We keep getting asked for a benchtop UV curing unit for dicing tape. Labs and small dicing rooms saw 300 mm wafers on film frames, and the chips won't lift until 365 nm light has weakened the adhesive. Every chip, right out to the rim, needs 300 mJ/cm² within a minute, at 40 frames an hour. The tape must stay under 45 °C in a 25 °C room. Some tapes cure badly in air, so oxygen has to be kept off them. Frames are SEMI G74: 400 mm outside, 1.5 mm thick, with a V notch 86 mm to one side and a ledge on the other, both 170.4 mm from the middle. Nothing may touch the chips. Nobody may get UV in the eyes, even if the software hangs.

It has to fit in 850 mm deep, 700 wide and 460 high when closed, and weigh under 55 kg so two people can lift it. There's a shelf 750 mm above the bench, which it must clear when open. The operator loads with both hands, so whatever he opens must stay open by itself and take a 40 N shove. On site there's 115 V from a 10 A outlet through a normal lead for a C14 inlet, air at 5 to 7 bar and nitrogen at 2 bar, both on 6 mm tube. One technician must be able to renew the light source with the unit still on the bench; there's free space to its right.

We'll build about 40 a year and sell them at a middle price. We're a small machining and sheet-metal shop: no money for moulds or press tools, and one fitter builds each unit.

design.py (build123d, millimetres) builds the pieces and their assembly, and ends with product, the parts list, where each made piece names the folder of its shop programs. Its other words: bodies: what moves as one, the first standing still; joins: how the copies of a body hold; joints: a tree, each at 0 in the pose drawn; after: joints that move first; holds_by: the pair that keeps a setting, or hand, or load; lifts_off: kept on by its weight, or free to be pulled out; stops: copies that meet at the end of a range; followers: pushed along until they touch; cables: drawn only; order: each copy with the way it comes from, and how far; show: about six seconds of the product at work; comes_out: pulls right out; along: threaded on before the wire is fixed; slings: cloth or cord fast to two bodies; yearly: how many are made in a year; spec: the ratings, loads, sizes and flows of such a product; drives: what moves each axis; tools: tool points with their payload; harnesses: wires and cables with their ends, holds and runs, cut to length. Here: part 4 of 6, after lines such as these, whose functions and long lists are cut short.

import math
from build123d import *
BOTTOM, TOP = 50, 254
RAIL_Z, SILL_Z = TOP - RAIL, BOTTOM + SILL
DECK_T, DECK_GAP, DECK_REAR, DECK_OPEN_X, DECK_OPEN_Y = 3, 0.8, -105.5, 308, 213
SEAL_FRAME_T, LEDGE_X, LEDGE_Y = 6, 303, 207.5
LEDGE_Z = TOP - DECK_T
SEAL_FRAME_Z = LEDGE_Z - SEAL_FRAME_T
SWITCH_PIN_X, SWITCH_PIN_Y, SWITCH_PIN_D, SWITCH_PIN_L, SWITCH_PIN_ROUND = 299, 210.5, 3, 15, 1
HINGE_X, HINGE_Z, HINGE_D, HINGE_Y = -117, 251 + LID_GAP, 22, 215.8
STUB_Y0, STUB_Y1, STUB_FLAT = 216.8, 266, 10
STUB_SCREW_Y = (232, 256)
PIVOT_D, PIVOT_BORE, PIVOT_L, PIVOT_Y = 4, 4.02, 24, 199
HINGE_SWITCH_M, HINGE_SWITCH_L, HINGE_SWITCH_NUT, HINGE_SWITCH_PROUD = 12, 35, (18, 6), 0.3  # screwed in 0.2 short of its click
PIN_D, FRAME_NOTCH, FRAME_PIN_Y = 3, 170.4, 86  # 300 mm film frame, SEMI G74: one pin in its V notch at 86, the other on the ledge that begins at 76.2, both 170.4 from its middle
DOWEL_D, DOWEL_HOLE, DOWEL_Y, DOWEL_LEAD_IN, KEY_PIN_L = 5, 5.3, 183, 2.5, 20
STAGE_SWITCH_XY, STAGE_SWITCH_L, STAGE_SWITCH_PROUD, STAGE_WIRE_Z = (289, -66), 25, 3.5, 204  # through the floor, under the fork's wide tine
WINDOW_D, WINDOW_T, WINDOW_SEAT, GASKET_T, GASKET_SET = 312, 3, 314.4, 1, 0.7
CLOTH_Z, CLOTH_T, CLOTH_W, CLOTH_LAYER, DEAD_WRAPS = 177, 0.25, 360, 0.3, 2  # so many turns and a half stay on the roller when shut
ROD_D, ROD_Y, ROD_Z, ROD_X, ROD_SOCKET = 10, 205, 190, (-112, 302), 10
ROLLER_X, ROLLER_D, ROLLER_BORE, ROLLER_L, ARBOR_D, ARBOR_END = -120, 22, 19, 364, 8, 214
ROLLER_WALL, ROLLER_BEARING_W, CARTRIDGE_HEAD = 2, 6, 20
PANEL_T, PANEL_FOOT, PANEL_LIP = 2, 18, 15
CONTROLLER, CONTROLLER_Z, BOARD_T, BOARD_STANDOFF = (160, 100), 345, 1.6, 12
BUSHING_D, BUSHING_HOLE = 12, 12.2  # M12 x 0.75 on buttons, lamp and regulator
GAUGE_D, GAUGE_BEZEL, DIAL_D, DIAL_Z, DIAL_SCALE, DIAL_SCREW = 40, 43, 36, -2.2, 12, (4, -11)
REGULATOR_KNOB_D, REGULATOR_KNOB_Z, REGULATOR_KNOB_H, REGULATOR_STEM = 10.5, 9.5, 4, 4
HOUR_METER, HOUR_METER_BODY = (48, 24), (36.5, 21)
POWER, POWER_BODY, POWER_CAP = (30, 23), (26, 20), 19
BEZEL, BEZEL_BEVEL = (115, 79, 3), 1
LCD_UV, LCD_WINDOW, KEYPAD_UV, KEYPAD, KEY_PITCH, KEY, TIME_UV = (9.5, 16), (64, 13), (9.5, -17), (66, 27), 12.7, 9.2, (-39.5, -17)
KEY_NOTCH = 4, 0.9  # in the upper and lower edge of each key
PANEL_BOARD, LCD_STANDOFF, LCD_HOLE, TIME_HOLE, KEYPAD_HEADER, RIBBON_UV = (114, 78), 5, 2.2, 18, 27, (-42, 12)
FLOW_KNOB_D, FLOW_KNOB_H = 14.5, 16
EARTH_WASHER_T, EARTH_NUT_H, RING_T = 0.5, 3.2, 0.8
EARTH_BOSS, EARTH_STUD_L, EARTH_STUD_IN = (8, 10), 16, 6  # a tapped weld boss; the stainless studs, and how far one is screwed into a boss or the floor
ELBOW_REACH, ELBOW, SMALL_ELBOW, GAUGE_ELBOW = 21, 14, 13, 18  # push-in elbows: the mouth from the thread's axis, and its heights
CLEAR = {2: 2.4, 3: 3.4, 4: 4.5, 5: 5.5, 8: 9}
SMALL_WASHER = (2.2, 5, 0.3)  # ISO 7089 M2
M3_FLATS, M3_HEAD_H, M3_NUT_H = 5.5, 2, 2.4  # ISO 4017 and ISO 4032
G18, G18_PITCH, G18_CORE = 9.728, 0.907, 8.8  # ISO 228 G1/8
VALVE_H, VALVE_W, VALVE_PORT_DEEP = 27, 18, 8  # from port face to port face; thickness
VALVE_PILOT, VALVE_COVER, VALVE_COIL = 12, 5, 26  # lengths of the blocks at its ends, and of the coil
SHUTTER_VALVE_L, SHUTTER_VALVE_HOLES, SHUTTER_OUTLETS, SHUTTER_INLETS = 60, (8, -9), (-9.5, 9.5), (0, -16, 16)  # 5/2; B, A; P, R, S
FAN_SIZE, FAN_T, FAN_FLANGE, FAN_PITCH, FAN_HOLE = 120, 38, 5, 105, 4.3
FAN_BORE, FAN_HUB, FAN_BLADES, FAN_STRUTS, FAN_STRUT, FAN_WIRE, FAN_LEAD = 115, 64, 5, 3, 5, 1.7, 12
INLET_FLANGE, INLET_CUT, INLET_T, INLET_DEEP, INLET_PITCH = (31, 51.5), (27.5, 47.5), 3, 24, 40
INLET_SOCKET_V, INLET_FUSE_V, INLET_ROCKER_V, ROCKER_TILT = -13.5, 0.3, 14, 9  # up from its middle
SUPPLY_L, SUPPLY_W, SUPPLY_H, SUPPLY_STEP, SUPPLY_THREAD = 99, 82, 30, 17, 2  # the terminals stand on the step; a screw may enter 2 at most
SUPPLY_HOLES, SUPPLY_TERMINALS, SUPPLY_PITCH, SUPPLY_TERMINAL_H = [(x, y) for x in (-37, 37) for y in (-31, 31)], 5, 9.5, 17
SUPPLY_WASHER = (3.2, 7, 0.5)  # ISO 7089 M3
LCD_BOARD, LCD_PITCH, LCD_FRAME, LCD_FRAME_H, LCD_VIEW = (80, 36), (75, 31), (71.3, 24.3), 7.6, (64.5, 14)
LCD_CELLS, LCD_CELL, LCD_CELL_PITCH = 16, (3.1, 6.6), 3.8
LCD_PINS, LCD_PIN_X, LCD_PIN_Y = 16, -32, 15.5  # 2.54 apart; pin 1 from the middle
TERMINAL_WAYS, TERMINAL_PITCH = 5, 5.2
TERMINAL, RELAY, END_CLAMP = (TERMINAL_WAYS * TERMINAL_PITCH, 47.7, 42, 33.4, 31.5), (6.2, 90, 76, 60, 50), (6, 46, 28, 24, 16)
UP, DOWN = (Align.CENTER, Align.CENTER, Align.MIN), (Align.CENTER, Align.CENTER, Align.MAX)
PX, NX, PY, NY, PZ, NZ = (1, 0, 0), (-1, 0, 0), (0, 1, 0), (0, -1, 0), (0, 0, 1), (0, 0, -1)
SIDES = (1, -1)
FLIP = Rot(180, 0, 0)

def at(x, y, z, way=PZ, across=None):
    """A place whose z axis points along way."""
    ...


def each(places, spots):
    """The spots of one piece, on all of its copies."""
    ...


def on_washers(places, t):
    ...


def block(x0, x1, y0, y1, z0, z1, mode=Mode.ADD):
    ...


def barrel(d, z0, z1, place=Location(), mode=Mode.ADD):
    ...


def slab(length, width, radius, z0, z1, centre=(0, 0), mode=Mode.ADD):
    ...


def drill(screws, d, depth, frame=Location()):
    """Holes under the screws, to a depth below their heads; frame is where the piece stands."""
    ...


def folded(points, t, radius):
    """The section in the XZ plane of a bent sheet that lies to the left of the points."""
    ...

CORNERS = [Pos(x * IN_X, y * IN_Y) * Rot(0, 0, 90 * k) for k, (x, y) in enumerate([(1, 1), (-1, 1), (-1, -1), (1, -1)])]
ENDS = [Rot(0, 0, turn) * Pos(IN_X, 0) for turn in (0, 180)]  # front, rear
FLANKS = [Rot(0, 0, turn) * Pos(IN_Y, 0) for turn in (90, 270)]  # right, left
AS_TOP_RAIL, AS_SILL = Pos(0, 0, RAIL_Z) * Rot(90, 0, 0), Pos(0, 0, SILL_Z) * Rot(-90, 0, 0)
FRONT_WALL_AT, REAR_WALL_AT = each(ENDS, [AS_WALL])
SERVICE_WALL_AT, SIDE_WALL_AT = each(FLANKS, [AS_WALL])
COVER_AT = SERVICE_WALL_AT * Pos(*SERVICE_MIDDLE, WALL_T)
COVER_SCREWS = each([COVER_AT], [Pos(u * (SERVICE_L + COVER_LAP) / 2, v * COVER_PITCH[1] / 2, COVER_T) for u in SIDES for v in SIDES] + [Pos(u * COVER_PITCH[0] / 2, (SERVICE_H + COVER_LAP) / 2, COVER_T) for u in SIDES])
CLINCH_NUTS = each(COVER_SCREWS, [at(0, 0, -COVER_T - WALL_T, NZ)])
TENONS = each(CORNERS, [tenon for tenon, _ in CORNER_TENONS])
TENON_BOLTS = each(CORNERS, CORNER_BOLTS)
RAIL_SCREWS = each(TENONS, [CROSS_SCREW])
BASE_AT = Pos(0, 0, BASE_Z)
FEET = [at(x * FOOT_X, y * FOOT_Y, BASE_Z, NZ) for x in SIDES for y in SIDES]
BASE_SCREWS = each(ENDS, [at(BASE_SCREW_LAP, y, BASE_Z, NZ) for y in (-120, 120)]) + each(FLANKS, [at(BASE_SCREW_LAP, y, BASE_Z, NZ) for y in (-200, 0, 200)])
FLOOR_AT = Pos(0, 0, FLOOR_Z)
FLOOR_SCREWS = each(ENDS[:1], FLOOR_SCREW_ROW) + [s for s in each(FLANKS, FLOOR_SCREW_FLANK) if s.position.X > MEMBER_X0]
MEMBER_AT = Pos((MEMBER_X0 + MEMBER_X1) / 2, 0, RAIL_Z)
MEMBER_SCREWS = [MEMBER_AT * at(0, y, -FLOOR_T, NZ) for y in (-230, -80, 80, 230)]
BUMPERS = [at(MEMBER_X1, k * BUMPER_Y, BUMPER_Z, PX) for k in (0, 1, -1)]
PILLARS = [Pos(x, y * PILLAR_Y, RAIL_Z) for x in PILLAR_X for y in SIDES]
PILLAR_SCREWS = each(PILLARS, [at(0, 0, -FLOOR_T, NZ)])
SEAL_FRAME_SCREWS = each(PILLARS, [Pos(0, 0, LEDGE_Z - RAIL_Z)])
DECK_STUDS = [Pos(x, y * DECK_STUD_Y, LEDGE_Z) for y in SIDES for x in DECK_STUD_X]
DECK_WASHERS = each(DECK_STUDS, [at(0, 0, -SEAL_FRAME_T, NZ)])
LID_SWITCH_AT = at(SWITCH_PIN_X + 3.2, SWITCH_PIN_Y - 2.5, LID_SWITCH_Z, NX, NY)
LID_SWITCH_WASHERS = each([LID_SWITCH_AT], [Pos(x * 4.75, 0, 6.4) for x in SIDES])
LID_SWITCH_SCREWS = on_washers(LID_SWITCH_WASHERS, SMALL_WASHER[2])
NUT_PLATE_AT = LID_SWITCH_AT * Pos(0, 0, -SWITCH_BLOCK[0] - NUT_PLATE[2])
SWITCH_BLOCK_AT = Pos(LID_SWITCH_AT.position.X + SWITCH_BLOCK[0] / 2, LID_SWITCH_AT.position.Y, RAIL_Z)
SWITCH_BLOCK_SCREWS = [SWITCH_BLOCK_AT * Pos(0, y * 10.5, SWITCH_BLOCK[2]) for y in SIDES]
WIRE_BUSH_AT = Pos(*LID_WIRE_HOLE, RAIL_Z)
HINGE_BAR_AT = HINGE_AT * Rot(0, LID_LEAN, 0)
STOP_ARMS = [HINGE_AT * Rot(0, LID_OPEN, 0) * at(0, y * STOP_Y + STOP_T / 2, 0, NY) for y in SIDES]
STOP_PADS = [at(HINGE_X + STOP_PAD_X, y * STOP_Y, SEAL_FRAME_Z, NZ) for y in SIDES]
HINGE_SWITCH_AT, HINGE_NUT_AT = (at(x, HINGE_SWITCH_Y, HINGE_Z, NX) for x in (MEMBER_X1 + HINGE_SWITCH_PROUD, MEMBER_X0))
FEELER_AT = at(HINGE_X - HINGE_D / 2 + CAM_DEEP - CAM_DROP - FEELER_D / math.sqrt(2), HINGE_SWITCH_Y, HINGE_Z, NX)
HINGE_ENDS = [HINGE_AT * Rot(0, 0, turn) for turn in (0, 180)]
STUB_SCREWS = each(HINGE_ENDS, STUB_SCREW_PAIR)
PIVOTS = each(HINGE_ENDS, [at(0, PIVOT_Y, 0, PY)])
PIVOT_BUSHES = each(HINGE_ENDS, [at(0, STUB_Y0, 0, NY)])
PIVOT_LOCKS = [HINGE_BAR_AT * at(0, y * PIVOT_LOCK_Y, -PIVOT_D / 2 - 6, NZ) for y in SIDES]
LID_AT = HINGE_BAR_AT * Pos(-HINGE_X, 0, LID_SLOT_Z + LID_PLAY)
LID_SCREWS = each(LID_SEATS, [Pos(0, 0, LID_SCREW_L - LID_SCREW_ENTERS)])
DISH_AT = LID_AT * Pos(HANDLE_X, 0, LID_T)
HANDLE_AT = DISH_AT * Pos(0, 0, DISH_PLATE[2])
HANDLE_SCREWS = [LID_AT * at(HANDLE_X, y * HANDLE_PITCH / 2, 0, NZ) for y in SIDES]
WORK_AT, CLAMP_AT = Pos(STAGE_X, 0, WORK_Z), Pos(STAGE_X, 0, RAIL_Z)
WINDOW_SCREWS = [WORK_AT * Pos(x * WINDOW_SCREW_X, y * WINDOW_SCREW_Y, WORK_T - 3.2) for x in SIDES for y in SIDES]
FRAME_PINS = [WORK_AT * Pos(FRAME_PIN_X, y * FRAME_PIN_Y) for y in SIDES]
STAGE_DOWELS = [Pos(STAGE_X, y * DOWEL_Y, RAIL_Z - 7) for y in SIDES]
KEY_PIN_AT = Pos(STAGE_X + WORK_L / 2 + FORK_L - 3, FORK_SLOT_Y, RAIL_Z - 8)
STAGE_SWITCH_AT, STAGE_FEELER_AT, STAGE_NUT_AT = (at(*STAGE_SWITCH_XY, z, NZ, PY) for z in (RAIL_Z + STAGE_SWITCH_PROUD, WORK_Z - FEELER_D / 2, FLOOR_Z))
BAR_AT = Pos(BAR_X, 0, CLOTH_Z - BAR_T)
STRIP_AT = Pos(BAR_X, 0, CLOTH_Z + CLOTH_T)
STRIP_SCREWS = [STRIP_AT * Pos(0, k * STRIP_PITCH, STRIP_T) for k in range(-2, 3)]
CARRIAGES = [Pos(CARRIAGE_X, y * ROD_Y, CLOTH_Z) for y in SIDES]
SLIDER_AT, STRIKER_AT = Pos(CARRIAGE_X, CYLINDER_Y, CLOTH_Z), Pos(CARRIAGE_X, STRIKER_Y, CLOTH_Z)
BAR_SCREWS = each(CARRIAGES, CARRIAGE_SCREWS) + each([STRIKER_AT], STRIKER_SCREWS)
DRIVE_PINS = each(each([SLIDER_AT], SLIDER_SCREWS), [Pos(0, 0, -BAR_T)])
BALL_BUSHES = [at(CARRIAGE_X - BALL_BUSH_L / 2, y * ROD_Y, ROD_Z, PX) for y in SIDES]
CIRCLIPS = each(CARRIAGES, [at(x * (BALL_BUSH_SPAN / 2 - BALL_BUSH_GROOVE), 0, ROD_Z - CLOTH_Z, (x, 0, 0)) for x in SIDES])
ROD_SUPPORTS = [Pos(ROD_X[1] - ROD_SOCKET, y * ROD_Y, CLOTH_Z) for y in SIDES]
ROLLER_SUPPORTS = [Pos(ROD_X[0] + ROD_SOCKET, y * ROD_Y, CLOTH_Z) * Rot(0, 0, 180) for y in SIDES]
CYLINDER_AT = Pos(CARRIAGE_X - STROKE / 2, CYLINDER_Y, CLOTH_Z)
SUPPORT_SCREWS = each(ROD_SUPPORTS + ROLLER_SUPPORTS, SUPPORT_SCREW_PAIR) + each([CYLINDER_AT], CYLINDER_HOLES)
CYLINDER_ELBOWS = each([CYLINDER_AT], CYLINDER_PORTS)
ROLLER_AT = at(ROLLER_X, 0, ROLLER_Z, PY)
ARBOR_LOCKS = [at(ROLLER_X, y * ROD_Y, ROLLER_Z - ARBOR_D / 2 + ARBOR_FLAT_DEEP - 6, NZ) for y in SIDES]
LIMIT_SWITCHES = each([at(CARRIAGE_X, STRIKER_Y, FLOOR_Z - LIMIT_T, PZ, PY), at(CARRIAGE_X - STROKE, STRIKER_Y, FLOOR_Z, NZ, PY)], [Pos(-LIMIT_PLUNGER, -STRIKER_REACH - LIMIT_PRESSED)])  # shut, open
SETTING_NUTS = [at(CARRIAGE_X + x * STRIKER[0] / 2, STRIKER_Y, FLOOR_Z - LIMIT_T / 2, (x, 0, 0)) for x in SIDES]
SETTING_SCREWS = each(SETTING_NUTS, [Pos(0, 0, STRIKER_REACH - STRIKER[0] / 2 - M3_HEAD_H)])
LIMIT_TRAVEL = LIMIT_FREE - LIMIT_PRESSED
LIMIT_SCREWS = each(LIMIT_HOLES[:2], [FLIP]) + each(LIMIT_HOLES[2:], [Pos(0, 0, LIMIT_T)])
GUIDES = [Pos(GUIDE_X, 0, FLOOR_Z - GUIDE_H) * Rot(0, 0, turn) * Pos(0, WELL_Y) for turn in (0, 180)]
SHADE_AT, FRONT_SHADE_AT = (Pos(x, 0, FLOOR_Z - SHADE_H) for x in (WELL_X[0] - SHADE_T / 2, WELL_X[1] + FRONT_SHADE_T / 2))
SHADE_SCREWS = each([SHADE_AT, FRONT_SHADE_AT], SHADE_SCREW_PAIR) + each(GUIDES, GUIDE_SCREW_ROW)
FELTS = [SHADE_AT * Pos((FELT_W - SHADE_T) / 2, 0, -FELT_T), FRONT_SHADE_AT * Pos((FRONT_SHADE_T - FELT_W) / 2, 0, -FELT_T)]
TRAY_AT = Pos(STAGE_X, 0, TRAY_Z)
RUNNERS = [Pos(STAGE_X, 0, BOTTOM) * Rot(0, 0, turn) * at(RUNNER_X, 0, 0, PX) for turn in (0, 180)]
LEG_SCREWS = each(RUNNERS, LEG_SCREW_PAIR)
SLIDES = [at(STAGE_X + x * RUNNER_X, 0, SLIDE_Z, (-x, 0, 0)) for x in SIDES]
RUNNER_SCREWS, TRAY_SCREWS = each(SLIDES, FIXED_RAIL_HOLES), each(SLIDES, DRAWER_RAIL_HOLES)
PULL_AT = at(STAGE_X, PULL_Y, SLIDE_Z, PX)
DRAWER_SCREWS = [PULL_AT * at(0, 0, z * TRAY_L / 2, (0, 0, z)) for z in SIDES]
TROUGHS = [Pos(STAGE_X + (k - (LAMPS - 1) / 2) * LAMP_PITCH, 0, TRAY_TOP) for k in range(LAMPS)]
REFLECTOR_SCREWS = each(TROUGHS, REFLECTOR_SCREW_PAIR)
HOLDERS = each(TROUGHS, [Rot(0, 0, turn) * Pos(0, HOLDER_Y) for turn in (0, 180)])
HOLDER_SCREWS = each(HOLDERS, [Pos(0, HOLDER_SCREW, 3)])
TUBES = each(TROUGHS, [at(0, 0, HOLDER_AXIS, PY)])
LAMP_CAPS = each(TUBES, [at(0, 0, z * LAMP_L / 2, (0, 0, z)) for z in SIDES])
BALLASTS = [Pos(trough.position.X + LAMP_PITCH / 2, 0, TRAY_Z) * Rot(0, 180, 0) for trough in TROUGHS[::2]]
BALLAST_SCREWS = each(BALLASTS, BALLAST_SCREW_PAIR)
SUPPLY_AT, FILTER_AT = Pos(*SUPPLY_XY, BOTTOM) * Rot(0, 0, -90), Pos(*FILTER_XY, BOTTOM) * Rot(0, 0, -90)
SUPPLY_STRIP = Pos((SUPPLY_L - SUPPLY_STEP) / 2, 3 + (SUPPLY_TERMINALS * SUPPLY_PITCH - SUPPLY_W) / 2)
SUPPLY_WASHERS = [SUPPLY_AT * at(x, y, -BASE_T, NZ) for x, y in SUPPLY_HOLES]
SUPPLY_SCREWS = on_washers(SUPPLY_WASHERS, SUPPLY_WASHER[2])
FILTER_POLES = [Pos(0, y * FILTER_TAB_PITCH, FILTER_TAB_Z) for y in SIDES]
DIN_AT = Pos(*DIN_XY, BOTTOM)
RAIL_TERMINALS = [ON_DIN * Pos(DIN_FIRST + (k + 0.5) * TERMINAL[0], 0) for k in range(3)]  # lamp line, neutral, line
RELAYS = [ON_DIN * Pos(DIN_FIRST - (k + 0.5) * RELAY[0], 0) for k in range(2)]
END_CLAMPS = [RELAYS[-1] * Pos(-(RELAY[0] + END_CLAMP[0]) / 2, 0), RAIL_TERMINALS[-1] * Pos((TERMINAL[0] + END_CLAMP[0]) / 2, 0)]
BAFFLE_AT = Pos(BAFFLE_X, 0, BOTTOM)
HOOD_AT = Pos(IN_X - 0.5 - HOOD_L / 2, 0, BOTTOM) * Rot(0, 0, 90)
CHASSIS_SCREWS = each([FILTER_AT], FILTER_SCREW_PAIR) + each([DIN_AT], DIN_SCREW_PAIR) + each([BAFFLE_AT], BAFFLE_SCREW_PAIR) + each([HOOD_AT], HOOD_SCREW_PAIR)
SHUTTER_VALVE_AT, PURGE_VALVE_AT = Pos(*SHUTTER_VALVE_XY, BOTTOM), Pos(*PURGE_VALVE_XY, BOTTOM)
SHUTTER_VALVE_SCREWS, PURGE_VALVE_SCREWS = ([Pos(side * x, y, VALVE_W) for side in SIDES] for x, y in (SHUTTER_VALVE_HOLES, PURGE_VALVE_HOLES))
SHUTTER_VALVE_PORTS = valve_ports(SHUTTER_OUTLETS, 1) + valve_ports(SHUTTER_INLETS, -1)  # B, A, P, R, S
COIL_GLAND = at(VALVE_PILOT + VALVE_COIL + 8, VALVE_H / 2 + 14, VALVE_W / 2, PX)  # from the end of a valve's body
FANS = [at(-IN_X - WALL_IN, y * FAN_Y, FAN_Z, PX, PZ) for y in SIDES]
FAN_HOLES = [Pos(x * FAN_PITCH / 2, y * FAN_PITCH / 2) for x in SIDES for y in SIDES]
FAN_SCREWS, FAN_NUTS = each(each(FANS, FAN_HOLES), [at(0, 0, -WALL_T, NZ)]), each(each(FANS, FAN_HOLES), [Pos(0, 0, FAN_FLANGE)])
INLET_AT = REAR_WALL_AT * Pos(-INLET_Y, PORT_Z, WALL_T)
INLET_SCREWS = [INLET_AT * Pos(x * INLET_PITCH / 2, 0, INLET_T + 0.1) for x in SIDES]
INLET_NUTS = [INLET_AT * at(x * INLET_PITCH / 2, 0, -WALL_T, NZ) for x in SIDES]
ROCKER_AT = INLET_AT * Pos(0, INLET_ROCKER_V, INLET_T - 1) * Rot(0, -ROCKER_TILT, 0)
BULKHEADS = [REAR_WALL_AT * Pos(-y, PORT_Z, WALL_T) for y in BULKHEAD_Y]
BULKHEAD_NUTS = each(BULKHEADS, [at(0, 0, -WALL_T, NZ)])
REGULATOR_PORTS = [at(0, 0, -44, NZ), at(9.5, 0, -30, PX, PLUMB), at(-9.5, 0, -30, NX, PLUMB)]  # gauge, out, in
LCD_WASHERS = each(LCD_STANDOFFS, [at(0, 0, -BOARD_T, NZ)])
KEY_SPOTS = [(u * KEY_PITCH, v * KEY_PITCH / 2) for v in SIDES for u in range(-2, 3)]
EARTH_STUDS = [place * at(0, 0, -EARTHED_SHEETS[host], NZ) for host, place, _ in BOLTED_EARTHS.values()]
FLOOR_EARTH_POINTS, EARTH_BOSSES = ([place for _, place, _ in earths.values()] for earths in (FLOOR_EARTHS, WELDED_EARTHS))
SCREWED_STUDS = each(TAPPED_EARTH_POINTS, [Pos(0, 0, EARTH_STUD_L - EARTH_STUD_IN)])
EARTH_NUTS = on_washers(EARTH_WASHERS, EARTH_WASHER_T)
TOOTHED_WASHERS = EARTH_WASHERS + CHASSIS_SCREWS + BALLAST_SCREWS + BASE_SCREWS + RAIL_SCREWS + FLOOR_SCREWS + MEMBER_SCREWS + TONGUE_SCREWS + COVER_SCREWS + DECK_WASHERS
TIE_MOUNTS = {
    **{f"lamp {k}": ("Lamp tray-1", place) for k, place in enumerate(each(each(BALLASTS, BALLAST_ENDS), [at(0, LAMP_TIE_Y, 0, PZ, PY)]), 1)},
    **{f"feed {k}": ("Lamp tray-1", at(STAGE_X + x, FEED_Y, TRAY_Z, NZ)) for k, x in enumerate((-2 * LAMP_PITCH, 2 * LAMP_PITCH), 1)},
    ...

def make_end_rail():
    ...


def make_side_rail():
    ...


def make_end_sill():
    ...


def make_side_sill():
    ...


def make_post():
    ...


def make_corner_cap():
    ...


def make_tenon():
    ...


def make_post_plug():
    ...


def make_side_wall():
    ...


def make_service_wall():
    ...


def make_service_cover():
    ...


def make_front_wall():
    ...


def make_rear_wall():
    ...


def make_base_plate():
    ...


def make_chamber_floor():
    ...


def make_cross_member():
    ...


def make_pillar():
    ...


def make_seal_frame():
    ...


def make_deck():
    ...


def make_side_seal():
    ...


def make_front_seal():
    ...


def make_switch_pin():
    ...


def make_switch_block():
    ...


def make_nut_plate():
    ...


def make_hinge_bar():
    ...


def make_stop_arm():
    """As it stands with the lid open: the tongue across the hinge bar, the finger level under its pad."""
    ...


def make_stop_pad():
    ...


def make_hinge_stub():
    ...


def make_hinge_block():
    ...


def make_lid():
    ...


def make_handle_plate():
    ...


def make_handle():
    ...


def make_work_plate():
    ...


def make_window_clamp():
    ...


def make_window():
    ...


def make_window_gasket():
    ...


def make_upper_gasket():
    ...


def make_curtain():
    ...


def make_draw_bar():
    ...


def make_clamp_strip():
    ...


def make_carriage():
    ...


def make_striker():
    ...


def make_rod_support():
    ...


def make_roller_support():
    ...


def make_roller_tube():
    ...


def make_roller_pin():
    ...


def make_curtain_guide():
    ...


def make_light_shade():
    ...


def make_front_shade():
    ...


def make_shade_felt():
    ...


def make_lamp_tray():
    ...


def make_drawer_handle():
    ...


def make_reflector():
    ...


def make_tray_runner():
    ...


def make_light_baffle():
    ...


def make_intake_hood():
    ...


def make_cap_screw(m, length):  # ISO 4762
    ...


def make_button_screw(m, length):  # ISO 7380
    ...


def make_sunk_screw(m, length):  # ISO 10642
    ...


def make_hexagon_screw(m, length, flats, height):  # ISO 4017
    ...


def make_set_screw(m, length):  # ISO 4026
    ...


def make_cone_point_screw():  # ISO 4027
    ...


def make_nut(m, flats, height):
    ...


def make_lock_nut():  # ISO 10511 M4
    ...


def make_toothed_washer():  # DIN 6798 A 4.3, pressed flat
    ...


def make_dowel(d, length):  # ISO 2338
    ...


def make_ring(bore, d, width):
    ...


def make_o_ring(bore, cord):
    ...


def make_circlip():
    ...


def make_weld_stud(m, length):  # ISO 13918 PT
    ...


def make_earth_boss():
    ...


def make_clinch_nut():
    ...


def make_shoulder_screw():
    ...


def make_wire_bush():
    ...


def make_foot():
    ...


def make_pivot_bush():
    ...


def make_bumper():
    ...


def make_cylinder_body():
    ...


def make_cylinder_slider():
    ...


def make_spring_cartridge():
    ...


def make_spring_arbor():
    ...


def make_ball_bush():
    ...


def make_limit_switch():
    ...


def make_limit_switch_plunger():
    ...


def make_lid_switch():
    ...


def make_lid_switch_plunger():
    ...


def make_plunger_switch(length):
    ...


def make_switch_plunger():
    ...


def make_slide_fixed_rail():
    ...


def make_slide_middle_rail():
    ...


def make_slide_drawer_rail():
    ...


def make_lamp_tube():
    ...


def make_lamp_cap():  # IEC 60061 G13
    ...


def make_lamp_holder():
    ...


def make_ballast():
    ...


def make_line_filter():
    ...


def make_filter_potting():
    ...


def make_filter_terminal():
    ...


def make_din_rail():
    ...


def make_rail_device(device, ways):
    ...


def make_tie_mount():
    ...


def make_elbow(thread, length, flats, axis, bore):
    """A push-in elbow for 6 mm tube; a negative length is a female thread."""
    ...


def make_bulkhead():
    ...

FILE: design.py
def make_flow_knob():
    with BuildPart() as knob:
        barrel(FLOW_KNOB_D, 4, FLOW_KNOB_H)
        fillet(knob.edges().group_by(Axis.Z)[-1], 1.5)
        with Locations((0, 0, 4)), PolarLocations(FLOW_KNOB_D / 2 + 0.3, 18):
            Cylinder(0.7, FLOW_KNOB_H - 6.5, align=UP, mode=Mode.SUBTRACT)
        barrel(FLOW_KNOB_D - 1.5, 0.1, 4)
        barrel(5.9, -4, 0.1)
    return knob.part


def make_regulator():
    with BuildPart() as body:
        slab(19, 19, 3, -44, -PANEL_T)
        barrel(BUSHING_D, -PANEL_T, 5)
        barrel(REGULATOR_STEM, -6, 5, mode=Mode.SUBTRACT)
        drill(REGULATOR_PORTS, 5, 5)
        drill(REGULATOR_PORTS[:1], 2.5, 14)
        drill(REGULATOR_PORTS[1:2], 3, 19)
    return body.part


def make_regulator_knob():
    with BuildPart() as knob:
        barrel(REGULATOR_KNOB_D, REGULATOR_KNOB_Z, REGULATOR_KNOB_Z + REGULATOR_KNOB_H)
        chamfer(knob.edges().filter_by(GeomType.CIRCLE), 0.5)
        with Locations((0, 0, REGULATOR_KNOB_Z)), PolarLocations(5.4, 20):
            Cylinder(0.45, REGULATOR_KNOB_H, align=UP, mode=Mode.SUBTRACT)
        barrel(REGULATOR_STEM - 0.1, -5.9, REGULATOR_KNOB_Z)
    return knob.part


def make_gauge_case():
    with BuildPart() as case:
        barrel(GAUGE_BEZEL, 0, 4)
        fillet(case.edges().group_by(Axis.Z)[-1], 2)
        barrel(GAUGE_D, -22, 0)
        barrel(G18, -35, -22)
        barrel(DIAL_D, -3, 4, mode=Mode.SUBTRACT)
        barrel(3, -35, -22, mode=Mode.SUBTRACT)
    return case.part


def make_gauge_dial():
    with BuildPart() as dial:
        barrel(DIAL_D, -3, DIAL_Z)
        barrel(1.5, DIAL_Z, -0.6)  # the needle's spindle
        with Locations((0, 0, DIAL_Z)):
            with PolarLocations(DIAL_SCALE, 31, -45, 270, endpoint=True):
                Box(1.5, 0.3, 0.6, mode=Mode.SUBTRACT)
            with PolarLocations(DIAL_SCALE, 7, -45, 270, endpoint=True):
                Box(3, 0.6, 0.6, mode=Mode.SUBTRACT)
        with Locations(*[(u * DIAL_SCREW[0], DIAL_SCREW[1], DIAL_Z) for u in SIDES]):  # its two screws
            Cylinder(1.6, 0.6, align=UP)
            with Locations((0, 0, 0.6)):
                Box(4, 0.5, 0.8, mode=Mode.SUBTRACT)
    return dial.part


def make_gauge_needle():
    with BuildPart() as needle:
        with BuildSketch(Plane.XY.offset(-1.4)):
            Polygon((-8, -2), (-2, -0.6), (15, -0.2), (15, 0.2), (-2, 0.6), (-8, 2), align=None, rotation=225)
        extrude(amount=0.4)
        barrel(3.5, DIAL_Z, -0.6)
        barrel(1.5, DIAL_Z, -0.6, mode=Mode.SUBTRACT)
    return needle.part


def make_gauge_glass():
    with BuildPart() as glass:
        barrel(DIAL_D, 1.5, 3)
    return glass.part


def make_gauge_clamp():
    with BuildPart() as clamp:
        extrude(folded([(-23, -PANEL_T), (-23, -24), (23, -24), (23, -PANEL_T)], 1.5, 1), 8, both=True)
        barrel(10, -24, -22, mode=Mode.SUBTRACT)
    return clamp.part


# Bought: controls
def solder_tags(z, xs, width=2.8, t=0.5, length=6):
    for x in xs:
        block(x - t / 2, x + t / 2, -width / 2, width / 2, z - length, z)


def snap_barbs(width):
    with BuildSketch(Plane.XZ, mode=Mode.PRIVATE) as barbs:
        Polygon((-width / 2, -PANEL_T - 6), (width / 2, -PANEL_T - 6), (width / 2 + 0.6, -PANEL_T), (-width / 2 - 0.6, -PANEL_T), align=None)
    extrude(barbs.sketch, 4, both=True)
    for x in SIDES:
        block(x * (width / 2 - 2), x * (width / 2 - 0.8), -5, 5, -PANEL_T - 11, -0.5, Mode.SUBTRACT)
        for y in SIDES:
            block(x * (width / 2 - 2), x * width, y * 4, y * 5, -PANEL_T - 11, -0.5, Mode.SUBTRACT)


def make_button_body():
    with BuildPart() as body:
        barrel(14, 0, 5.5)
        chamfer(body.edges().group_by(Axis.Z)[-1], 0.5)
        barrel(BUSHING_D, -16, 0)
        barrel(11.6, 1, 5.5, mode=Mode.SUBTRACT)
        solder_tags(-16, (-3, 3))
    return body.part


def make_button_cap():
    with BuildPart() as cap:
        barrel(11.4, 2.5, 8)
        fillet(cap.edges().group_by(Axis.Z)[-1], 1)
    return cap.part


def make_lit_button_body():
    with BuildPart() as body:
        slab(18, 14, 0.5, 0, 7)
        barrel(BUSHING_D, -20, 0)
        block(-7.4, 7.4, -5.4, 5.4, 1.5, 7, Mode.SUBTRACT)
        solder_tags(-20, (-3, 3))
    return body.part


def make_lit_button_cap():
    with BuildPart() as cap:
        block(-7.3, 7.3, -5.3, 5.3, 3, 8.5)
        chamfer(cap.edges().group_by(Axis.Z)[-1], 0.4)
    return cap.part


def make_power_switch():
    half = POWER_CAP / 2 + 0.1
    with BuildPart() as body:
        slab(*POWER, 0.8, 0, 2)
        Box(*POWER_BODY, 24, align=DOWN)
        snap_barbs(POWER_BODY[0])
        block(-half, half, -half, half, -4, 2, Mode.SUBTRACT)
        solder_tags(-24, (-10.5, -3.5, 3.5, 10.5), 4.8, 0.8, 8)
    return body.part


def make_power_cap():
    half = POWER_CAP / 2
    with BuildPart() as cap:
        block(-half, half, -half, half, -2, 7.5)
        fillet(cap.edges().filter_by(Axis.Z) + cap.edges().group_by(Axis.Z)[-1], 1.5)
    return cap.part


def make_ready_lamp():
    with BuildPart() as body:
        barrel(14, 0, 2.5)
        chamfer(body.edges().group_by(Axis.Z)[-1], 1)
        barrel(BUSHING_D, -16, 0)
        barrel(8.5, 0.5, 2.5, mode=Mode.SUBTRACT)
        solder_tags(-16, (-3, 3))
    return body.part


def make_ready_lens():
    with BuildPart() as lens:
        barrel(8.5, 0.5, 5.5)
        fillet(lens.edges().group_by(Axis.Z)[-1], 3.5)
    return lens.part


def make_hour_meter():
    with BuildPart() as meter:
        slab(*HOUR_METER, 0.8, 0, 2.5)
        Box(*HOUR_METER_BODY, 28, align=DOWN)
        snap_barbs(HOUR_METER_BODY[0])
        slab(25, 7, 1.5, 1, 2.5, mode=Mode.SUBTRACT)
        solder_tags(-28, (-8, 8), 4.8, 0.8, 8)
    return meter.part


def make_hour_meter_screen():
    with BuildPart() as screen:
        slab(25, 7, 1.5, 1, 1.8)
    return screen.part


def make_keypad():
    with BuildPart() as frame:
        slab(*KEYPAD, 2, -5, BEZEL[2] + 1.5)
        for x in SIDES:  # pin headers
            block(x * KEYPAD_HEADER - 1.25, x * KEYPAD_HEADER + 1.25, -10, 10, -PANEL_T - BOARD_STANDOFF, -5)
        with Locations(*[(u, v, 0.5) for u, v in KEY_SPOTS]):
            Box(KEY + 0.2, KEY + 0.2, 5, align=UP, mode=Mode.SUBTRACT)
            with GridLocations(0, KEY, 1, 2):  # the lugs that guide each key
                Box(KEY_NOTCH[0] - 0.2, 2 * KEY_NOTCH[1] - 0.2, BEZEL[2] + 1, align=UP)
        with Locations((0, 0, BEZEL[2] + 1.5)):  # seams between the key modules
            Box(KEYPAD[0], 0.4, 1, mode=Mode.SUBTRACT)
            with GridLocations(KEY_PITCH, 0, 4, 1):
                Box(0.4, KEYPAD[1], 1, mode=Mode.SUBTRACT)
    return frame.part


def make_key():
    with BuildPart() as key:
        block(-KEY / 2, KEY / 2, -KEY / 2, KEY / 2, 1.5, 7)
        chamfer(key.edges().group_by(Axis.Z)[-1], 0.8)
        with GridLocations(0, KEY, 1, 2):
            Box(KEY_NOTCH[0], 2 * KEY_NOTCH[1], 7, align=UP, mode=Mode.SUBTRACT)
    return key.part


# Bought: valves, fans, mains inlet and power supply
def make_valve_body(length, ports, screws):
    with BuildPart() as body:
        Box(length, VALVE_H, VALVE_W, align=UP)
        fillet(body.edges().filter_by(Axis.X), 1)
        drill(screws, 3.3, VALVE_W)
        drill(ports, G18, VALVE_PORT_DEEP)
    return body.part


def make_valve_ends(length):
    override = at((length + VALVE_PILOT) / 2, VALVE_H / 2 - 0.5, VALVE_W / 2, PY)  # switches the valve by hand
    with BuildPart() as ends:
        for side, long in ((1, VALVE_PILOT), (-1, VALVE_COVER)):
            with Locations((side * (length + long) / 2, 0, VALVE_W / 2)):
                Box(long, VALVE_H - 1, VALVE_W - 0.6)
        fillet(ends.edges().filter_by(Axis.X), 1)
        drill([override], 6.4, 2)
        barrel(5, -2, 2, override)
    return ends.part


def make_valve_coil(length):
    x, top = length / 2 + VALVE_PILOT, VALVE_H / 2 - 1
    gland = Pos(length / 2, 0) * COIL_GLAND
    with BuildPart() as coil:
        block(x + 0.2, x + VALVE_COIL, top - VALVE_COIL, top, 0.2, VALVE_W - 0.2)
        block(x + 1, x + VALVE_COIL, top, top + VALVE_COIL, 1, VALVE_W - 1)  # its plug
        chamfer(coil.edges().filter_by(Axis.Y), 0.8)
        barrel(13, -12, 0, gland)
        drill([gland], 7, 12.5)
        barrel(12, 0, 4, at(x + VALVE_COIL, top - VALVE_COIL / 2, VALVE_W / 2, PX))  # its nut
        drill([at(x + VALVE_COIL / 2, top + VALVE_COIL, VALVE_W / 2, PY)], 5, 1.5)
    return coil.part


def make_fan_frame():
    with BuildPart() as frame:
        for z in (0, FAN_T - FAN_FLANGE):
            slab(FAN_SIZE, FAN_SIZE, 6, z, z + FAN_FLANGE)
        barrel(FAN_SIZE - 0.4, 0, FAN_T)
        barrel(FAN_BORE, 0, FAN_T, mode=Mode.SUBTRACT)
        barrel(FAN_HUB, 0, FAN_STRUT)
        with PolarLocations((FAN_BORE + FAN_HUB) / 4, FAN_STRUTS, -90):
            Box((FAN_BORE - FAN_HUB) / 2 + 1, FAN_STRUT, FAN_STRUT, align=UP)
        drill(each(FAN_HOLES, [FLIP]), FAN_HOLE, FAN_T)
        block(-FAN_WIRE - 0.05, FAN_WIRE + 0.05, -FAN_SIZE, 1 - FAN_HUB / 2, 0, FAN_WIRE + 0.05, Mode.SUBTRACT)  # for the leads
    return frame.part


def make_fan_rotor():
    low, high, tip = FAN_STRUT + 0.4, FAN_T - 0.5, FAN_BORE / 2 - 1.5
    with BuildPart() as blade:
        for r, lean in ((FAN_HUB / 2 - 0.6, 48), (tip + 2, 28)):
            c, s = math.cos(math.radians(lean)), math.sin(math.radians(lean))
            half = 0.46 * (high - low) / s
            with BuildSketch(Plane((r, 0, (low + high) / 2), (0, c, s), PX)):
                with BuildLine():
                    ThreePointArc((-half, 0), (0, half / 7 + 1.3), (half, 0))
                    ThreePointArc((half, 0), (0, half / 7), (-half, 0))
                make_face()
        loft()
        barrel(2 * tip, low, high, mode=Mode.INTERSECT)
    with BuildPart() as rotor:
        barrel(FAN_HUB, low, high)
        fillet(rotor.edges().group_by(Axis.Z)[-1], 2.5)
        for k in range(FAN_BLADES):
            add(blade.part.rotate(Axis.Z, 360 / FAN_BLADES * k))
    return rotor.part


def make_fan_leads():
    with BuildPart() as leads:
        for x in SIDES:
            barrel(FAN_WIRE - 0.04, FAN_HUB / 2 - 0.9, FAN_SIZE / 2 + FAN_LEAD, at(x * FAN_WIRE / 2, 0, FAN_WIRE / 2, NY))
    return leads.part


def make_mains_inlet():
    well = 16.5
    with BuildPart() as inlet:
        with BuildSketch():
            RectangleRounded(*INLET_FLANGE, 2)
            SlotCenterToCenter(INLET_PITCH, 10)
            make_hull()
        extrude(amount=INLET_T)
        slab(INLET_CUT[0] - 0.4, INLET_CUT[1] - 0.4, 2.3, -INLET_DEEP, 0)
        with BuildSketch(Plane((0, INLET_SOCKET_V, INLET_T))) as socket:
            Rectangle(24.6, 16.6)
            chamfer(socket.vertices().group_by(Axis.Y)[-1], 5)
        extrude(amount=-well, mode=Mode.SUBTRACT)
        with Locations((0, INLET_SOCKET_V, INLET_T - well)), Locations((-7, -2), (7, -2), (0, 2)):  # pins
            Box(2, 4, 15, align=UP)
        with Locations((0, INLET_SOCKET_V - 2)):
            solder_tags(-INLET_DEEP, (-7, 0, 7), 4.8, 0.8, 8)
        with Locations((0, INLET_ROCKER_V, INLET_T)):
            Box(19.2, 13, 9, align=DOWN, mode=Mode.SUBTRACT)
        with Locations((0, 0, INLET_T)), GridLocations(INLET_PITCH, 0, 2, 1):
            CounterSinkHole(CLEAR[3] / 2, 3.2)
        with BuildSketch(Plane((0, INLET_FUSE_V, INLET_T))):  # the fuse drawer's seam and notch
            Rectangle(24, 8)
            Rectangle(23, 7, mode=Mode.SUBTRACT)
            with Locations((0, -3)):
                Rectangle(7, 2)
        extrude(amount=-1.5, mode=Mode.SUBTRACT)
    return inlet.part


def make_mains_rocker():
    with BuildPart() as rocker:
        with BuildSketch(Plane.XZ):
            Polygon((-8.8, 3.2), (0, 1.8), (8.8, 3.2), (8.2, -3), (-8.2, -3), align=None)
        extrude(amount=6.3, both=True)
    return rocker.part

def make_power_supply():
    edge = SUPPLY_L / 2 - SUPPLY_STEP
    with BuildPart() as supply:
        block(-SUPPLY_L / 2, edge, -SUPPLY_W / 2, SUPPLY_W / 2, 0, SUPPLY_H)
        Box(SUPPLY_L, SUPPLY_W, 1.5, align=UP)
        with Locations(SUPPLY_STRIP * Pos(-1, 0)):
            Box(SUPPLY_STEP - 2, SUPPLY_TERMINALS * SUPPLY_PITCH, SUPPLY_TERMINAL_H, align=UP)
            with GridLocations(0, SUPPLY_PITCH, 1, SUPPLY_TERMINALS + 1):  # barriers
                Box(SUPPLY_STEP - 2, 1.5, SUPPLY_H - 5, align=UP)
        with Locations(SUPPLY_STRIP * Pos(0, 0, SUPPLY_TERMINAL_H + 2.5)), GridLocations(0, SUPPLY_PITCH, 1, SUPPLY_TERMINALS):  # screws
            Cylinder(3.3, 2.5, align=DOWN)
            Box(5.7, 1, 0.8, align=DOWN, mode=Mode.SUBTRACT)
        barrel(5, 0, 4, at(edge, SUPPLY_W / 2 - 5, SUPPLY_H / 2, PX))  # trims the output
        with Locations((-SUPPLY_STEP / 2, 0, SUPPLY_H)), GridLocations(8, 8, 8, 8):  # vents
            Cylinder(2.5, 1, align=DOWN, mode=Mode.SUBTRACT)
        drill([at(*xy, 0, NZ) for xy in SUPPLY_HOLES], 3, SUPPLY_THREAD)
    return supply.part


def make_terminal_cover():
    x, y, top = SUPPLY_STEP / 2, (SUPPLY_TERMINALS * SUPPLY_PITCH + 1.5) / 2, SUPPLY_H - 0.5
    with BuildPart() as cover:
        with Locations(SUPPLY_STRIP):
            block(0.3 - x, x, -y, y, top - 1.2, top)
            block(x - 1.2, x, -y, y, top - 7, top)
    return cover.part


# Bought: display
def make_display_board():
    with BuildPart() as board:
        Box(*LCD_BOARD, BOARD_T, align=DOWN)
        with GridLocations(*LCD_PITCH, 2, 2):
            Hole(1.25)
        with Locations(*[(LCD_PIN_X + 2.54 * k, LCD_PIN_Y) for k in range(LCD_PINS)]):
            Hole(0.5)
    return board.part


def make_display_frame():
    with BuildPart() as frame:
        Box(*LCD_FRAME, LCD_FRAME_H, align=UP)
        Box(LCD_FRAME[0] - 1, LCD_FRAME[1] - 1, LCD_FRAME_H - 0.5, align=UP, mode=Mode.SUBTRACT)
        Box(*LCD_VIEW, LCD_FRAME_H, align=UP, mode=Mode.SUBTRACT)
    return frame.part


def make_display_screen():
    with BuildPart() as screen:
        Box(LCD_FRAME[0] - 1, LCD_FRAME[1] - 1, LCD_FRAME_H - 0.5, align=UP)
        with Locations((0, 0, LCD_FRAME_H - 0.5)), GridLocations(LCD_CELL_PITCH, 0, LCD_CELLS, 1):
            Box(*LCD_CELL, 0.5)
    return screen.part


def make_display_chips():
    with BuildPart() as chips:  # under drops of epoxy
        with Locations((0, -2, -BOARD_T)), GridLocations(32, 0, 2, 1):
            Cylinder(8, 2, align=DOWN)
        fillet(chips.edges().group_by(Axis.Z)[0], 1.5)
    return chips.part


def copies(piece, places):
    return [place * piece for place in places]


if __name__ == "__main__":
    assembly = Compound(children=[
        *copies(make_corner_cap(), each(CORNERS, [Pos(0, 0, RAIL_Z)])),  # Corner cap
        *copies(make_post(), each(CORNERS, [Pos(0, 0, BOTTOM)])),  # Post
        *copies(make_post_plug(), each(CORNERS, [Pos(0, 0, BOTTOM)])),  # Post plug
        *copies(make_tenon(), TENONS),  # Tenon
        *copies(make_cap_screw(5, 25), TENON_BOLTS),  # Tenon screw
        *copies(make_button_screw(4, 12), on_washers(RAIL_SCREWS, EARTH_WASHER_T)),  # Rail screw
        *copies(make_end_rail(), each(ENDS, [AS_TOP_RAIL])),  # End rail
        *copies(make_side_rail(), each(FLANKS, [AS_TOP_RAIL])),  # Side rail
        *copies(make_end_sill(), each(ENDS, [AS_SILL])),  # End sill
        *copies(make_side_sill(), each(FLANKS, [AS_SILL])),  # Side sill
        SIDE_WALL_AT * make_side_wall(),  # Side wall-1
        SERVICE_WALL_AT * make_service_wall(),  # Service wall-1
        *copies(make_clinch_nut(), CLINCH_NUTS),  # Clinch nut
        COVER_AT * make_service_cover(),  # Service cover-1
        *copies(make_button_screw(4, 6), on_washers(COVER_SCREWS, EARTH_WASHER_T)),  # Cover screw
        FRONT_WALL_AT * make_front_wall(),  # Front wall-1
        REAR_WALL_AT * make_rear_wall(),  # Rear wall-1
        BASE_AT * make_base_plate(),  # Base plate-1
        *copies(make_button_screw(4, 10), on_washers(BASE_SCREWS, EARTH_WASHER_T)),  # Base screw
        *copies(make_foot(), FEET),  # Foot
        FLOOR_AT * make_chamber_floor(),  # Chamber floor-1
        *copies(make_cap_screw(4, 16), on_washers(FLOOR_SCREWS, EARTH_WASHER_T)),  # Floor screw
        MEMBER_AT * make_cross_member(),  # Cross member-1
        *copies(make_cap_screw(4, 20), on_washers(MEMBER_SCREWS, EARTH_WASHER_T)),  # Cross member screw
        *copies(make_bumper(), BUMPERS),  # Bumper
        *copies(make_pillar(), PILLARS),  # Pillar
        *copies(make_sunk_screw(4, 20), PILLAR_SCREWS),  # Pillar screw
        Pos(0, 0, SEAL_FRAME_Z) * make_seal_frame(),  # Seal frame-1
        *copies(make_sunk_screw(4, 16), SEAL_FRAME_SCREWS),  # Seal frame screw
        Pos(0, 0, LEDGE_Z) * make_deck(),  # Deck-1
        *copies(make_weld_stud(4, 12), DECK_STUDS),  # Deck stud
        *copies(make_nut(4, 7, EARTH_NUT_H), on_washers(DECK_WASHERS, EARTH_WASHER_T)),  # Deck nut
        *copies(make_side_seal(), [Pos(DECK_REAR + 1, y * (LEDGE_Y + DECK_OPEN_Y) / 2, LEDGE_Z) for y in SIDES]),  # Side seal
        Pos((LEDGE_X + DECK_OPEN_X) / 2, 0, LEDGE_Z) * make_front_seal(),  # Front seal-1
        SWITCH_BLOCK_AT * make_switch_block(),  # Switch block-1
        *copies(make_cap_screw(3, 25), SWITCH_BLOCK_SCREWS),  # Switch block screw
        LID_SWITCH_AT * make_lid_switch(),  # Lid switch-1
        Pos(SWITCH_PIN_X, SWITCH_PIN_Y, TOP - SWITCH_PIN_L) * make_lid_switch_plunger(),  # Lid switch plunger-1
        *copies(make_cap_screw(2, 20), LID_SWITCH_SCREWS),  # Lid switch screw
        *copies(make_ring(*SMALL_WASHER), LID_SWITCH_WASHERS + LCD_WASHERS),  # Small washer
        NUT_PLATE_AT * make_nut_plate(),  # Nut plate-1
        Pos(SWITCH_PIN_X, SWITCH_PIN_Y, TOP - SWITCH_PIN_L) * make_switch_pin(),  # Switch pin-1
        WIRE_BUSH_AT * make_wire_bush(),  # Wire grommet-1
        HINGE_SWITCH_AT * make_plunger_switch(HINGE_SWITCH_L),  # Hinge switch-1
        FEELER_AT * make_switch_plunger(),  # Hinge switch plunger-1
        STAGE_SWITCH_AT * make_plunger_switch(STAGE_SWITCH_L),  # Stage switch-1
        STAGE_FEELER_AT * make_switch_plunger(),  # Stage switch plunger-1
        *copies(make_nut(HINGE_SWITCH_M, *HINGE_SWITCH_NUT), [HINGE_NUT_AT, STAGE_NUT_AT]),  # Jam nut
        HINGE_BAR_AT * make_hinge_bar(),  # Hinge bar-1
        *copies(make_stop_arm(), STOP_ARMS),  # Stop arm
        *copies(make_stop_pad(), STOP_PADS),  # Stop pad
        *copies(make_hinge_stub(), each(HINGE_ENDS, [Pos(0, STUB_Y0)])),  # Hinge stub
        *copies(make_hinge_block(), each(HINGE_ENDS, [Pos(0, sum(STUB_SCREW_Y) / 2, RAIL_Z - HINGE_Z)])),  # Hinge block
        *copies(make_cap_screw(4, 45), STUB_SCREWS),  # Stub screw
        *copies(make_pivot_bush(), PIVOT_BUSHES),  # Pivot bush
        *copies(make_dowel(PIVOT_D, PIVOT_L), PIVOTS),  # Pivot pin
        *copies(make_set_screw(3, 6), PIVOT_LOCKS),  # Pivot set screw
        LID_AT * make_lid(),  # Lid-1
        *copies(make_cone_point_screw(), LID_SCREWS),  # Lid screw
        DISH_AT * make_handle_plate(),  # Handle plate-1
        HANDLE_AT * make_handle(),  # Handle-1
        *copies(make_button_screw(4, 12), HANDLE_SCREWS),  # Handle screw
        WORK_AT * make_work_plate(),  # Work plate-1
        CLAMP_AT * make_window_clamp(),  # Window clamp-1
        WORK_AT * make_window(),  # Window-1
        WORK_AT * Pos(0, 0, -GASKET_T) * make_window_gasket(),  # Window gasket-1
        WORK_AT * Pos(0, 0, WINDOW_T) * make_upper_gasket(),  # Upper gasket-1
        WORK_AT * Pos(0, 0, WINDOW_T / 2) * make_o_ring(WINDOW_D, 1.5),  # Window ring-1
        *copies(make_cap_screw(3, 8), WINDOW_SCREWS),  # Window screw
        *copies(make_dowel(3, 10), FRAME_PINS),  # Frame pin
        *copies(make_dowel(5, 12), STAGE_DOWELS),  # Stage dowel
        KEY_PIN_AT * make_dowel(PIN_D, KEY_PIN_L),  # Key pin-1
        Pos(ROLLER_X, 0, CLOTH_Z) * make_curtain(),  # Curtain-1
        BAR_AT * make_draw_bar(),  # Draw bar-1
        STRIP_AT * make_clamp_strip(),  # Clamp strip-1
        *copies(make_sunk_screw(3, 8), STRIP_SCREWS),  # Strip screw
        *copies(make_sunk_screw(3, 12), BAR_SCREWS),  # Draw bar screw
        *copies(make_shoulder_screw(), DRIVE_PINS),  # Shoulder screw
        *copies(make_carriage(), CARRIAGES),  # Carriage
        *copies(make_ball_bush(), BALL_BUSHES),  # Ball bush
        *copies(make_circlip(), CIRCLIPS),  # Circlip
        STRIKER_AT * make_striker(),  # Striker-1
        *copies(make_hexagon_screw(3, 10, M3_FLATS, M3_HEAD_H), SETTING_SCREWS),  # Setting screw
        *copies(make_nut(3, M3_FLATS, M3_NUT_H), SETTING_NUTS),  # Setting nut
        *copies(make_dowel(ROD_D, ROD_X[1] - ROD_X[0]), [at(ROD_X[0], y * ROD_Y, ROD_Z, PX) for y in SIDES]),  # Guide rod
        *copies(make_rod_support(), ROD_SUPPORTS),  # Rod support
        *copies(make_roller_support(), ROLLER_SUPPORTS),  # Roller support
        *copies(make_cap_screw(4, 30), SUPPORT_SCREWS),  # Support screw
        CYLINDER_AT * make_cylinder_body(),  # Cylinder body-1
        SLIDER_AT * make_cylinder_slider(),  # Cylinder slider-1
        *copies(make_elbow(5, 4, 8, SMALL_ELBOW, 2.5), CYLINDER_ELBOWS),  # Cylinder elbow
        ROLLER_AT * make_roller_tube(),  # Roller tube-1
        ROLLER_AT * Pos(0, 0, ROLLER_L / 2) * make_spring_cartridge(),  # Spring cartridge-1
        ROLLER_AT * Pos(0, 0, ROLLER_L / 2) * make_spring_arbor(),  # Cartridge arbor-1
        ROLLER_AT * Pos(0, 0, -ROLLER_L / 2) * make_roller_pin(),  # Roller pin-1
        ROLLER_AT * Pos(0, 0, -ROLLER_L / 2) * make_ring(ARBOR_D, 11.5, ROLLER_BEARING_W),  # Roller bearing inner-1
        ROLLER_AT * Pos(0, 0, -ROLLER_L / 2) * make_ring(12, ROLLER_BORE, ROLLER_BEARING_W),  # Roller bearing outer-1
        *copies(make_set_screw(4, 6), ARBOR_LOCKS),  # Arbor set screw
        *copies(make_limit_switch(), LIMIT_SWITCHES),  # Limit switch
        *copies(make_limit_switch_plunger(), [LIMIT_SWITCHES[0] * Pos(0, -LIMIT_TRAVEL), LIMIT_SWITCHES[1]]),  # Limit switch plunger
        *copies(make_cap_screw(3, 16), LIMIT_SCREWS),  # Limit switch screw
        *copies(make_curtain_guide(), GUIDES),  # Curtain guide
        SHADE_AT * make_light_shade(),  # Light shade-1
        FRONT_SHADE_AT * make_front_shade(),  # Front shade-1
        *copies(make_shade_felt(), FELTS),  # Shade felt
        *copies(make_sunk_screw(3, 16), SHADE_SCREWS),  # Shade screw
        TRAY_AT * make_lamp_tray(),  # Lamp tray-1
        *copies(make_tray_runner(), RUNNERS),  # Tray runner
        *copies(make_button_screw(4, 12), LEG_SCREWS),  # Leg screw
        *copies(make_slide_fixed_rail(), SLIDES),  # Slide fixed rail
        *copies(make_slide_middle_rail(), SLIDES),  # Slide middle rail
        *copies(make_slide_drawer_rail(), SLIDES),  # Slide drawer rail
        *copies(make_button_screw(4, 10), RUNNER_SCREWS),  # Runner screw
        *copies(make_button_screw(4, 6), TRAY_SCREWS),  # Tray screw
        PULL_AT * make_drawer_handle(),  # Drawer handle-1
        *copies(make_button_screw(4, 12), DRAWER_SCREWS),  # Drawer screw
        *copies(make_reflector(), TROUGHS),  # Reflector
        *copies(make_button_screw(3, 4), REFLECTOR_SCREWS),  # Reflector screw
        *copies(make_lamp_holder(), HOLDERS),  # Lamp holder
        *copies(make_button_screw(3, 6), HOLDER_SCREWS),  # Holder screw
        *copies(make_lamp_tube(), TUBES),  # UV lamp
        *copies(make_lamp_cap(), LAMP_CAPS),  # Lamp cap
        *copies(make_ballast(), BALLASTS),  # Ballast
        *copies(make_button_screw(4, 6), on_washers(BALLAST_SCREWS, EARTH_WASHER_T)),  # Ballast screw
        BAFFLE_AT * make_light_baffle(),  # Light baffle-1
        HOOD_AT * make_intake_hood(),  # Intake hood-1
        *copies(make_button_screw(4, 6), on_washers(CHASSIS_SCREWS, EARTH_WASHER_T)),  # Chassis screw
        SUPPLY_AT * make_power_supply(),  # Power supply-1
        SUPPLY_AT * make_terminal_cover(),  # Terminal cover-1
        *copies(make_ring(*SUPPLY_WASHER), SUPPLY_WASHERS),  # Supply washer
        *copies(make_button_screw(3, 6), SUPPLY_SCREWS),  # Supply screw
        FILTER_AT * make_line_filter(),  # Line filter-1
        FILTER_AT * make_filter_potting(),  # Filter potting-1
        *copies(make_filter_terminal(), each([FILTER_AT], FILTER_POLES)),  # Filter terminal
        DIN_AT * make_din_rail(),  # Mounting rail-1
        *copies(make_rail_device(TERMINAL, TERMINAL_WAYS), RAIL_TERMINALS),  # Rail terminal
        *copies(make_rail_device(RELAY, 1), RELAYS),  # Lamp relay
        *copies(make_rail_device(END_CLAMP, 0), END_CLAMPS),  # End clamp
        *copies(make_button_screw(4, EARTH_STUD_L), EARTH_STUDS),  # Earth stud
        *copies(make_earth_boss(), EARTH_BOSSES),  # Earth boss
        *copies(make_set_screw(4, EARTH_STUD_L), SCREWED_STUDS),  # Panel earth stud
        *copies(make_toothed_washer(), TOOTHED_WASHERS),  # Toothed washer
        *copies(make_nut(4, 7, EARTH_NUT_H), EARTH_NUTS),  # Earth nut
        *copies(make_tie_mount(), [place for _, place in TIE_MOUNTS.values()]),  # Tie mount
        INLET_AT * make_mains_inlet(),  # Mains inlet-1
        ROCKER_AT * make_mains_rocker(),  # Mains rocker-1
        *copies(make_sunk_screw(3, 10), INLET_SCREWS),  # Inlet screw
        *copies(make_nut(3, M3_FLATS, M3_NUT_H), INLET_NUTS),  # Inlet nut
        *copies(make_fan_frame(), FANS),  # Fan frame
        *copies(make_fan_rotor(), FANS),  # Fan rotor
        *copies(make_fan_leads(), FANS),  # Fan leads
        *copies(make_button_screw(4, 14), FAN_SCREWS),  # Fan screw

        *copies(make_lock_nut(), FAN_NUTS),  # Fan nut
        *copies(make_bulkhead(), BULKHEADS),  # Bulkhead union
        *copies(make_nut(14, 17, 4), BULKHEAD_NUTS),  # Bulkhead nut
        SHUTTER_VALVE_AT * make_valve_body(SHUTTER_VALVE_L, SHUTTER_VALVE_PORTS, SHUTTER_VALVE_SCREWS),  # Shutter valve-1
        SHUTTER_VALVE_AT * make_valve_ends(SHUTTER_VALVE_L),  # Shutter valve ends-1
        SHUTTER_VALVE_AT * make_valve_coil(SHUTTER_VALVE_L),  # Shutter valve coil-1
